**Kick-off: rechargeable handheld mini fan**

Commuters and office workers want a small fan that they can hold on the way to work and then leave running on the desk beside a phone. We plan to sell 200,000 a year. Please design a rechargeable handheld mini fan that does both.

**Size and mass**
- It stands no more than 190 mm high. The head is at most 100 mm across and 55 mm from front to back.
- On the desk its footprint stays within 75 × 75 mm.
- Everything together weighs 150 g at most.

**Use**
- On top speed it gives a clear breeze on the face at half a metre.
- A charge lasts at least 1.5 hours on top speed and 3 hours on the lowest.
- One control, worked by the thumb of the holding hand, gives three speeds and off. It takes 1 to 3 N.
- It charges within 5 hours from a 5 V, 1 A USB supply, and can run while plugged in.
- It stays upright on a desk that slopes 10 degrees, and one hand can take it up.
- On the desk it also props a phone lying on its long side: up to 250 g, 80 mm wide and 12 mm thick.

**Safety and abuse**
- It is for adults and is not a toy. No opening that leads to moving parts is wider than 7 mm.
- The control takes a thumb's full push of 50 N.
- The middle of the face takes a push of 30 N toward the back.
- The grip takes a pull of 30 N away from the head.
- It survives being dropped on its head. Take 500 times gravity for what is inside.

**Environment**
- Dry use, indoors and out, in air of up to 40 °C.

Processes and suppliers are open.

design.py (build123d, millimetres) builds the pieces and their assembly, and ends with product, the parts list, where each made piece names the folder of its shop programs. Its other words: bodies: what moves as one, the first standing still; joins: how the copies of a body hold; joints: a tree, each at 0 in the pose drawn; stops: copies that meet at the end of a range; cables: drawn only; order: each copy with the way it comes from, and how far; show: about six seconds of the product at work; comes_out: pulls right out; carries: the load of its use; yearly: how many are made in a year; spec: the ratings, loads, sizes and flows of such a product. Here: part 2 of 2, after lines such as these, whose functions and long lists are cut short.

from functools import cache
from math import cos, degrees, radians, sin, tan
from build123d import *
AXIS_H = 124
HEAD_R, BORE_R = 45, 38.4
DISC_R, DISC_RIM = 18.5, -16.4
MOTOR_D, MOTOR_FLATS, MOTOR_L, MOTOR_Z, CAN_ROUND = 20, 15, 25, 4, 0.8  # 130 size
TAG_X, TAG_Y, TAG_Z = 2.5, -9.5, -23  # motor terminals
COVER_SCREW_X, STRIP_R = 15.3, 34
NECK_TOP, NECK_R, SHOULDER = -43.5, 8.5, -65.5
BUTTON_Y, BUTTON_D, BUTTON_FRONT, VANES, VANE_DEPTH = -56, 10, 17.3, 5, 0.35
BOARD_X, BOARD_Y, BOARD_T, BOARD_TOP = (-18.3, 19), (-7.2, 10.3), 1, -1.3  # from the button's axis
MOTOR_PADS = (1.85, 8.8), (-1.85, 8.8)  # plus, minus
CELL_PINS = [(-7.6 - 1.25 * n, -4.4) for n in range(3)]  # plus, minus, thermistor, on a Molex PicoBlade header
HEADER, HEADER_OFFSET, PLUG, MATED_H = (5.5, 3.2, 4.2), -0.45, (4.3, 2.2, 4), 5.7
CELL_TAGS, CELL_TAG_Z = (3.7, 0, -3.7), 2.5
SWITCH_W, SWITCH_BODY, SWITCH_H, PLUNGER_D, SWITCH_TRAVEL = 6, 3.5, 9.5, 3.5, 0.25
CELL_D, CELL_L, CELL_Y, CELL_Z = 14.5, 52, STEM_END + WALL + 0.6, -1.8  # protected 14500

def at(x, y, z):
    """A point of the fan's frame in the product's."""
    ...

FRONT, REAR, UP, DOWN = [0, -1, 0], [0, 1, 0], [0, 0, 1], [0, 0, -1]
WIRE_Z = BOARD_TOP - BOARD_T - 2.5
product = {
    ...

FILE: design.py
    "cables": [  # motor: plus, minus; cell: plus, minus, thermistor
        *[{"d": 1, "finish": colour, "through": [
            ["fan", at(side * TAG_X, TAG_Y, MOTOR_Z + TAG_Z), DOWN], ["fan", at(side * 0.7, -DISC_R, -19.5), DOWN],
            ["fan", at(side * 0.7, -STRIP_R, -17.1), DOWN], ["fan", at(side * 0.7, -40, -12), FRONT],
            ["fan", at(side * 0.7, NECK_TOP + 1, WIRE_Z), DOWN], ["fan", at(x, BUTTON_Y + y, BOARD_TOP - BOARD_T), FRONT]]}
          for side, (x, y), colour in zip((1, -1), MOTOR_PADS, ("red plastic", "black plastic"))],
        *[{"d": 1, "finish": colour, "through": [
            ["fan", at(tag, CELL_Y + CELL_L + 0.6, CELL_Z + CELL_TAG_Z), UP], ["fan", at(tag - 1.5, SHOULDER + 2, 7.5 + tag / 3), FRONT],
            ["fan", at(x, BUTTON_Y + y, BOARD_TOP + MATED_H), REAR]]}
          for tag, (x, y), colour in zip(CELL_TAGS, CELL_PINS, ("red plastic", "black plastic", "white plastic"))],
    ],

    # The motor's leads are soldered from the board's front; the cell is plugged in once it lies in its bed
    "order": [
        {"put": ["Base-1"]},
        {"group": "fan", "steps": [
            {"put": ["Rear shell-1"]},
            {"put": ["Foam washer-1"], "from": FRONT, "travel": 40},
            {"put": ["Motor-1", "Motor shaft-1"], "from": FRONT, "travel": 40},
            {"put": ["Motor cover-1"], "from": FRONT, "travel": 40},
            {"put": ["Screw-1", "Screw-2"], "from": FRONT, "travel": 40},
            {"put": ["Impeller-1"], "from": FRONT, "travel": 30},
            {"group": "control", "steps": [{"put": ["Board-1"]}, {"put": ["Switch-1", "Switch plunger-1"], "from": FRONT, "travel": 10},
                                           {"put": ["Cell header-1"], "from": FRONT, "travel": 10}]},
            {"put": ["@control"], "from": FRONT, "travel": 20},
            {"put": ["Screw-3", "Screw-4"], "from": FRONT, "travel": 20},
            {"put": ["Button-1"], "from": FRONT, "travel": 20},
            {"put": ["Foam pad-1"], "from": FRONT, "travel": 30},
            {"put": ["Cell-1"], "from": FRONT, "travel": 30},
            {"put": ["Cell plug-1"], "from": FRONT, "travel": 10},
            {"put": ["Front shell-1"], "from": FRONT, "travel": 30},
            {"put": [f"Screw-{n}" for n in range(5, 13)], "from": REAR, "travel": 40},
            {"put": ["Sleeve-1"], "from": DOWN, "travel": 60},
            {"put": ["Grille-1"], "from": FRONT, "travel": 20},
            {"put": ["Flower-1"], "from": FRONT, "travel": 10},
            {"put": ["Label-1"], "from": [-1, 1, 0], "travel": 10}]},
        {"put": ["@fan"], "from": UP, "travel": 30},
    ],
    "show": [
        {"move": {"press": SWITCH_TRAVEL}, "seconds": 0.4},
        {"move": {"press": 0}, "light": True, "seconds": 0.4},
        {"move": {"spin": 600}, "seconds": 1.6, "steady": True},
        {"move": {"spin": 750, "press": SWITCH_TRAVEL}, "seconds": 0.4, "steady": True},
        {"move": {"spin": 960, "press": 0}, "seconds": 0.4, "steady": True},
        {"move": {"spin": 1740, "lift": 30}, "seconds": 1.4, "steady": True},
        {"move": {"spin": 2520, "lift": 0}, "seconds": 1.4, "steady": True},
    ],
    "carries": [{"on": ["Base-1"], "newtons": 2.5}],  # a phone on the apron
    "spec": {
        "size": [2 * HEAD_R, None, AXIS_H + HEAD_R], "grams": 135, "volts": 3.7, "watts": 1.5, "run_hours": 1.8,  # on high; about 4 on low
        "loads": [{"on": "Button-1", "newtons": 50, "way": REAR},  # a thumb's full push
                  {"on": "Flower-1", "newtons": 30, "way": REAR},  # a knock on the face
                  {"on": "Cell-1", "newtons": 100, "way": UP},  # a drop on the head
                  {"on": "Sleeve-1", "newtons": 30, "way": DOWN}],  # a pull on the grip
        "work": [{"drive": "press", "by": "finger", "out": "press", "travel": SWITCH_TRAVEL, "newtons": 1.6}],
    },
}
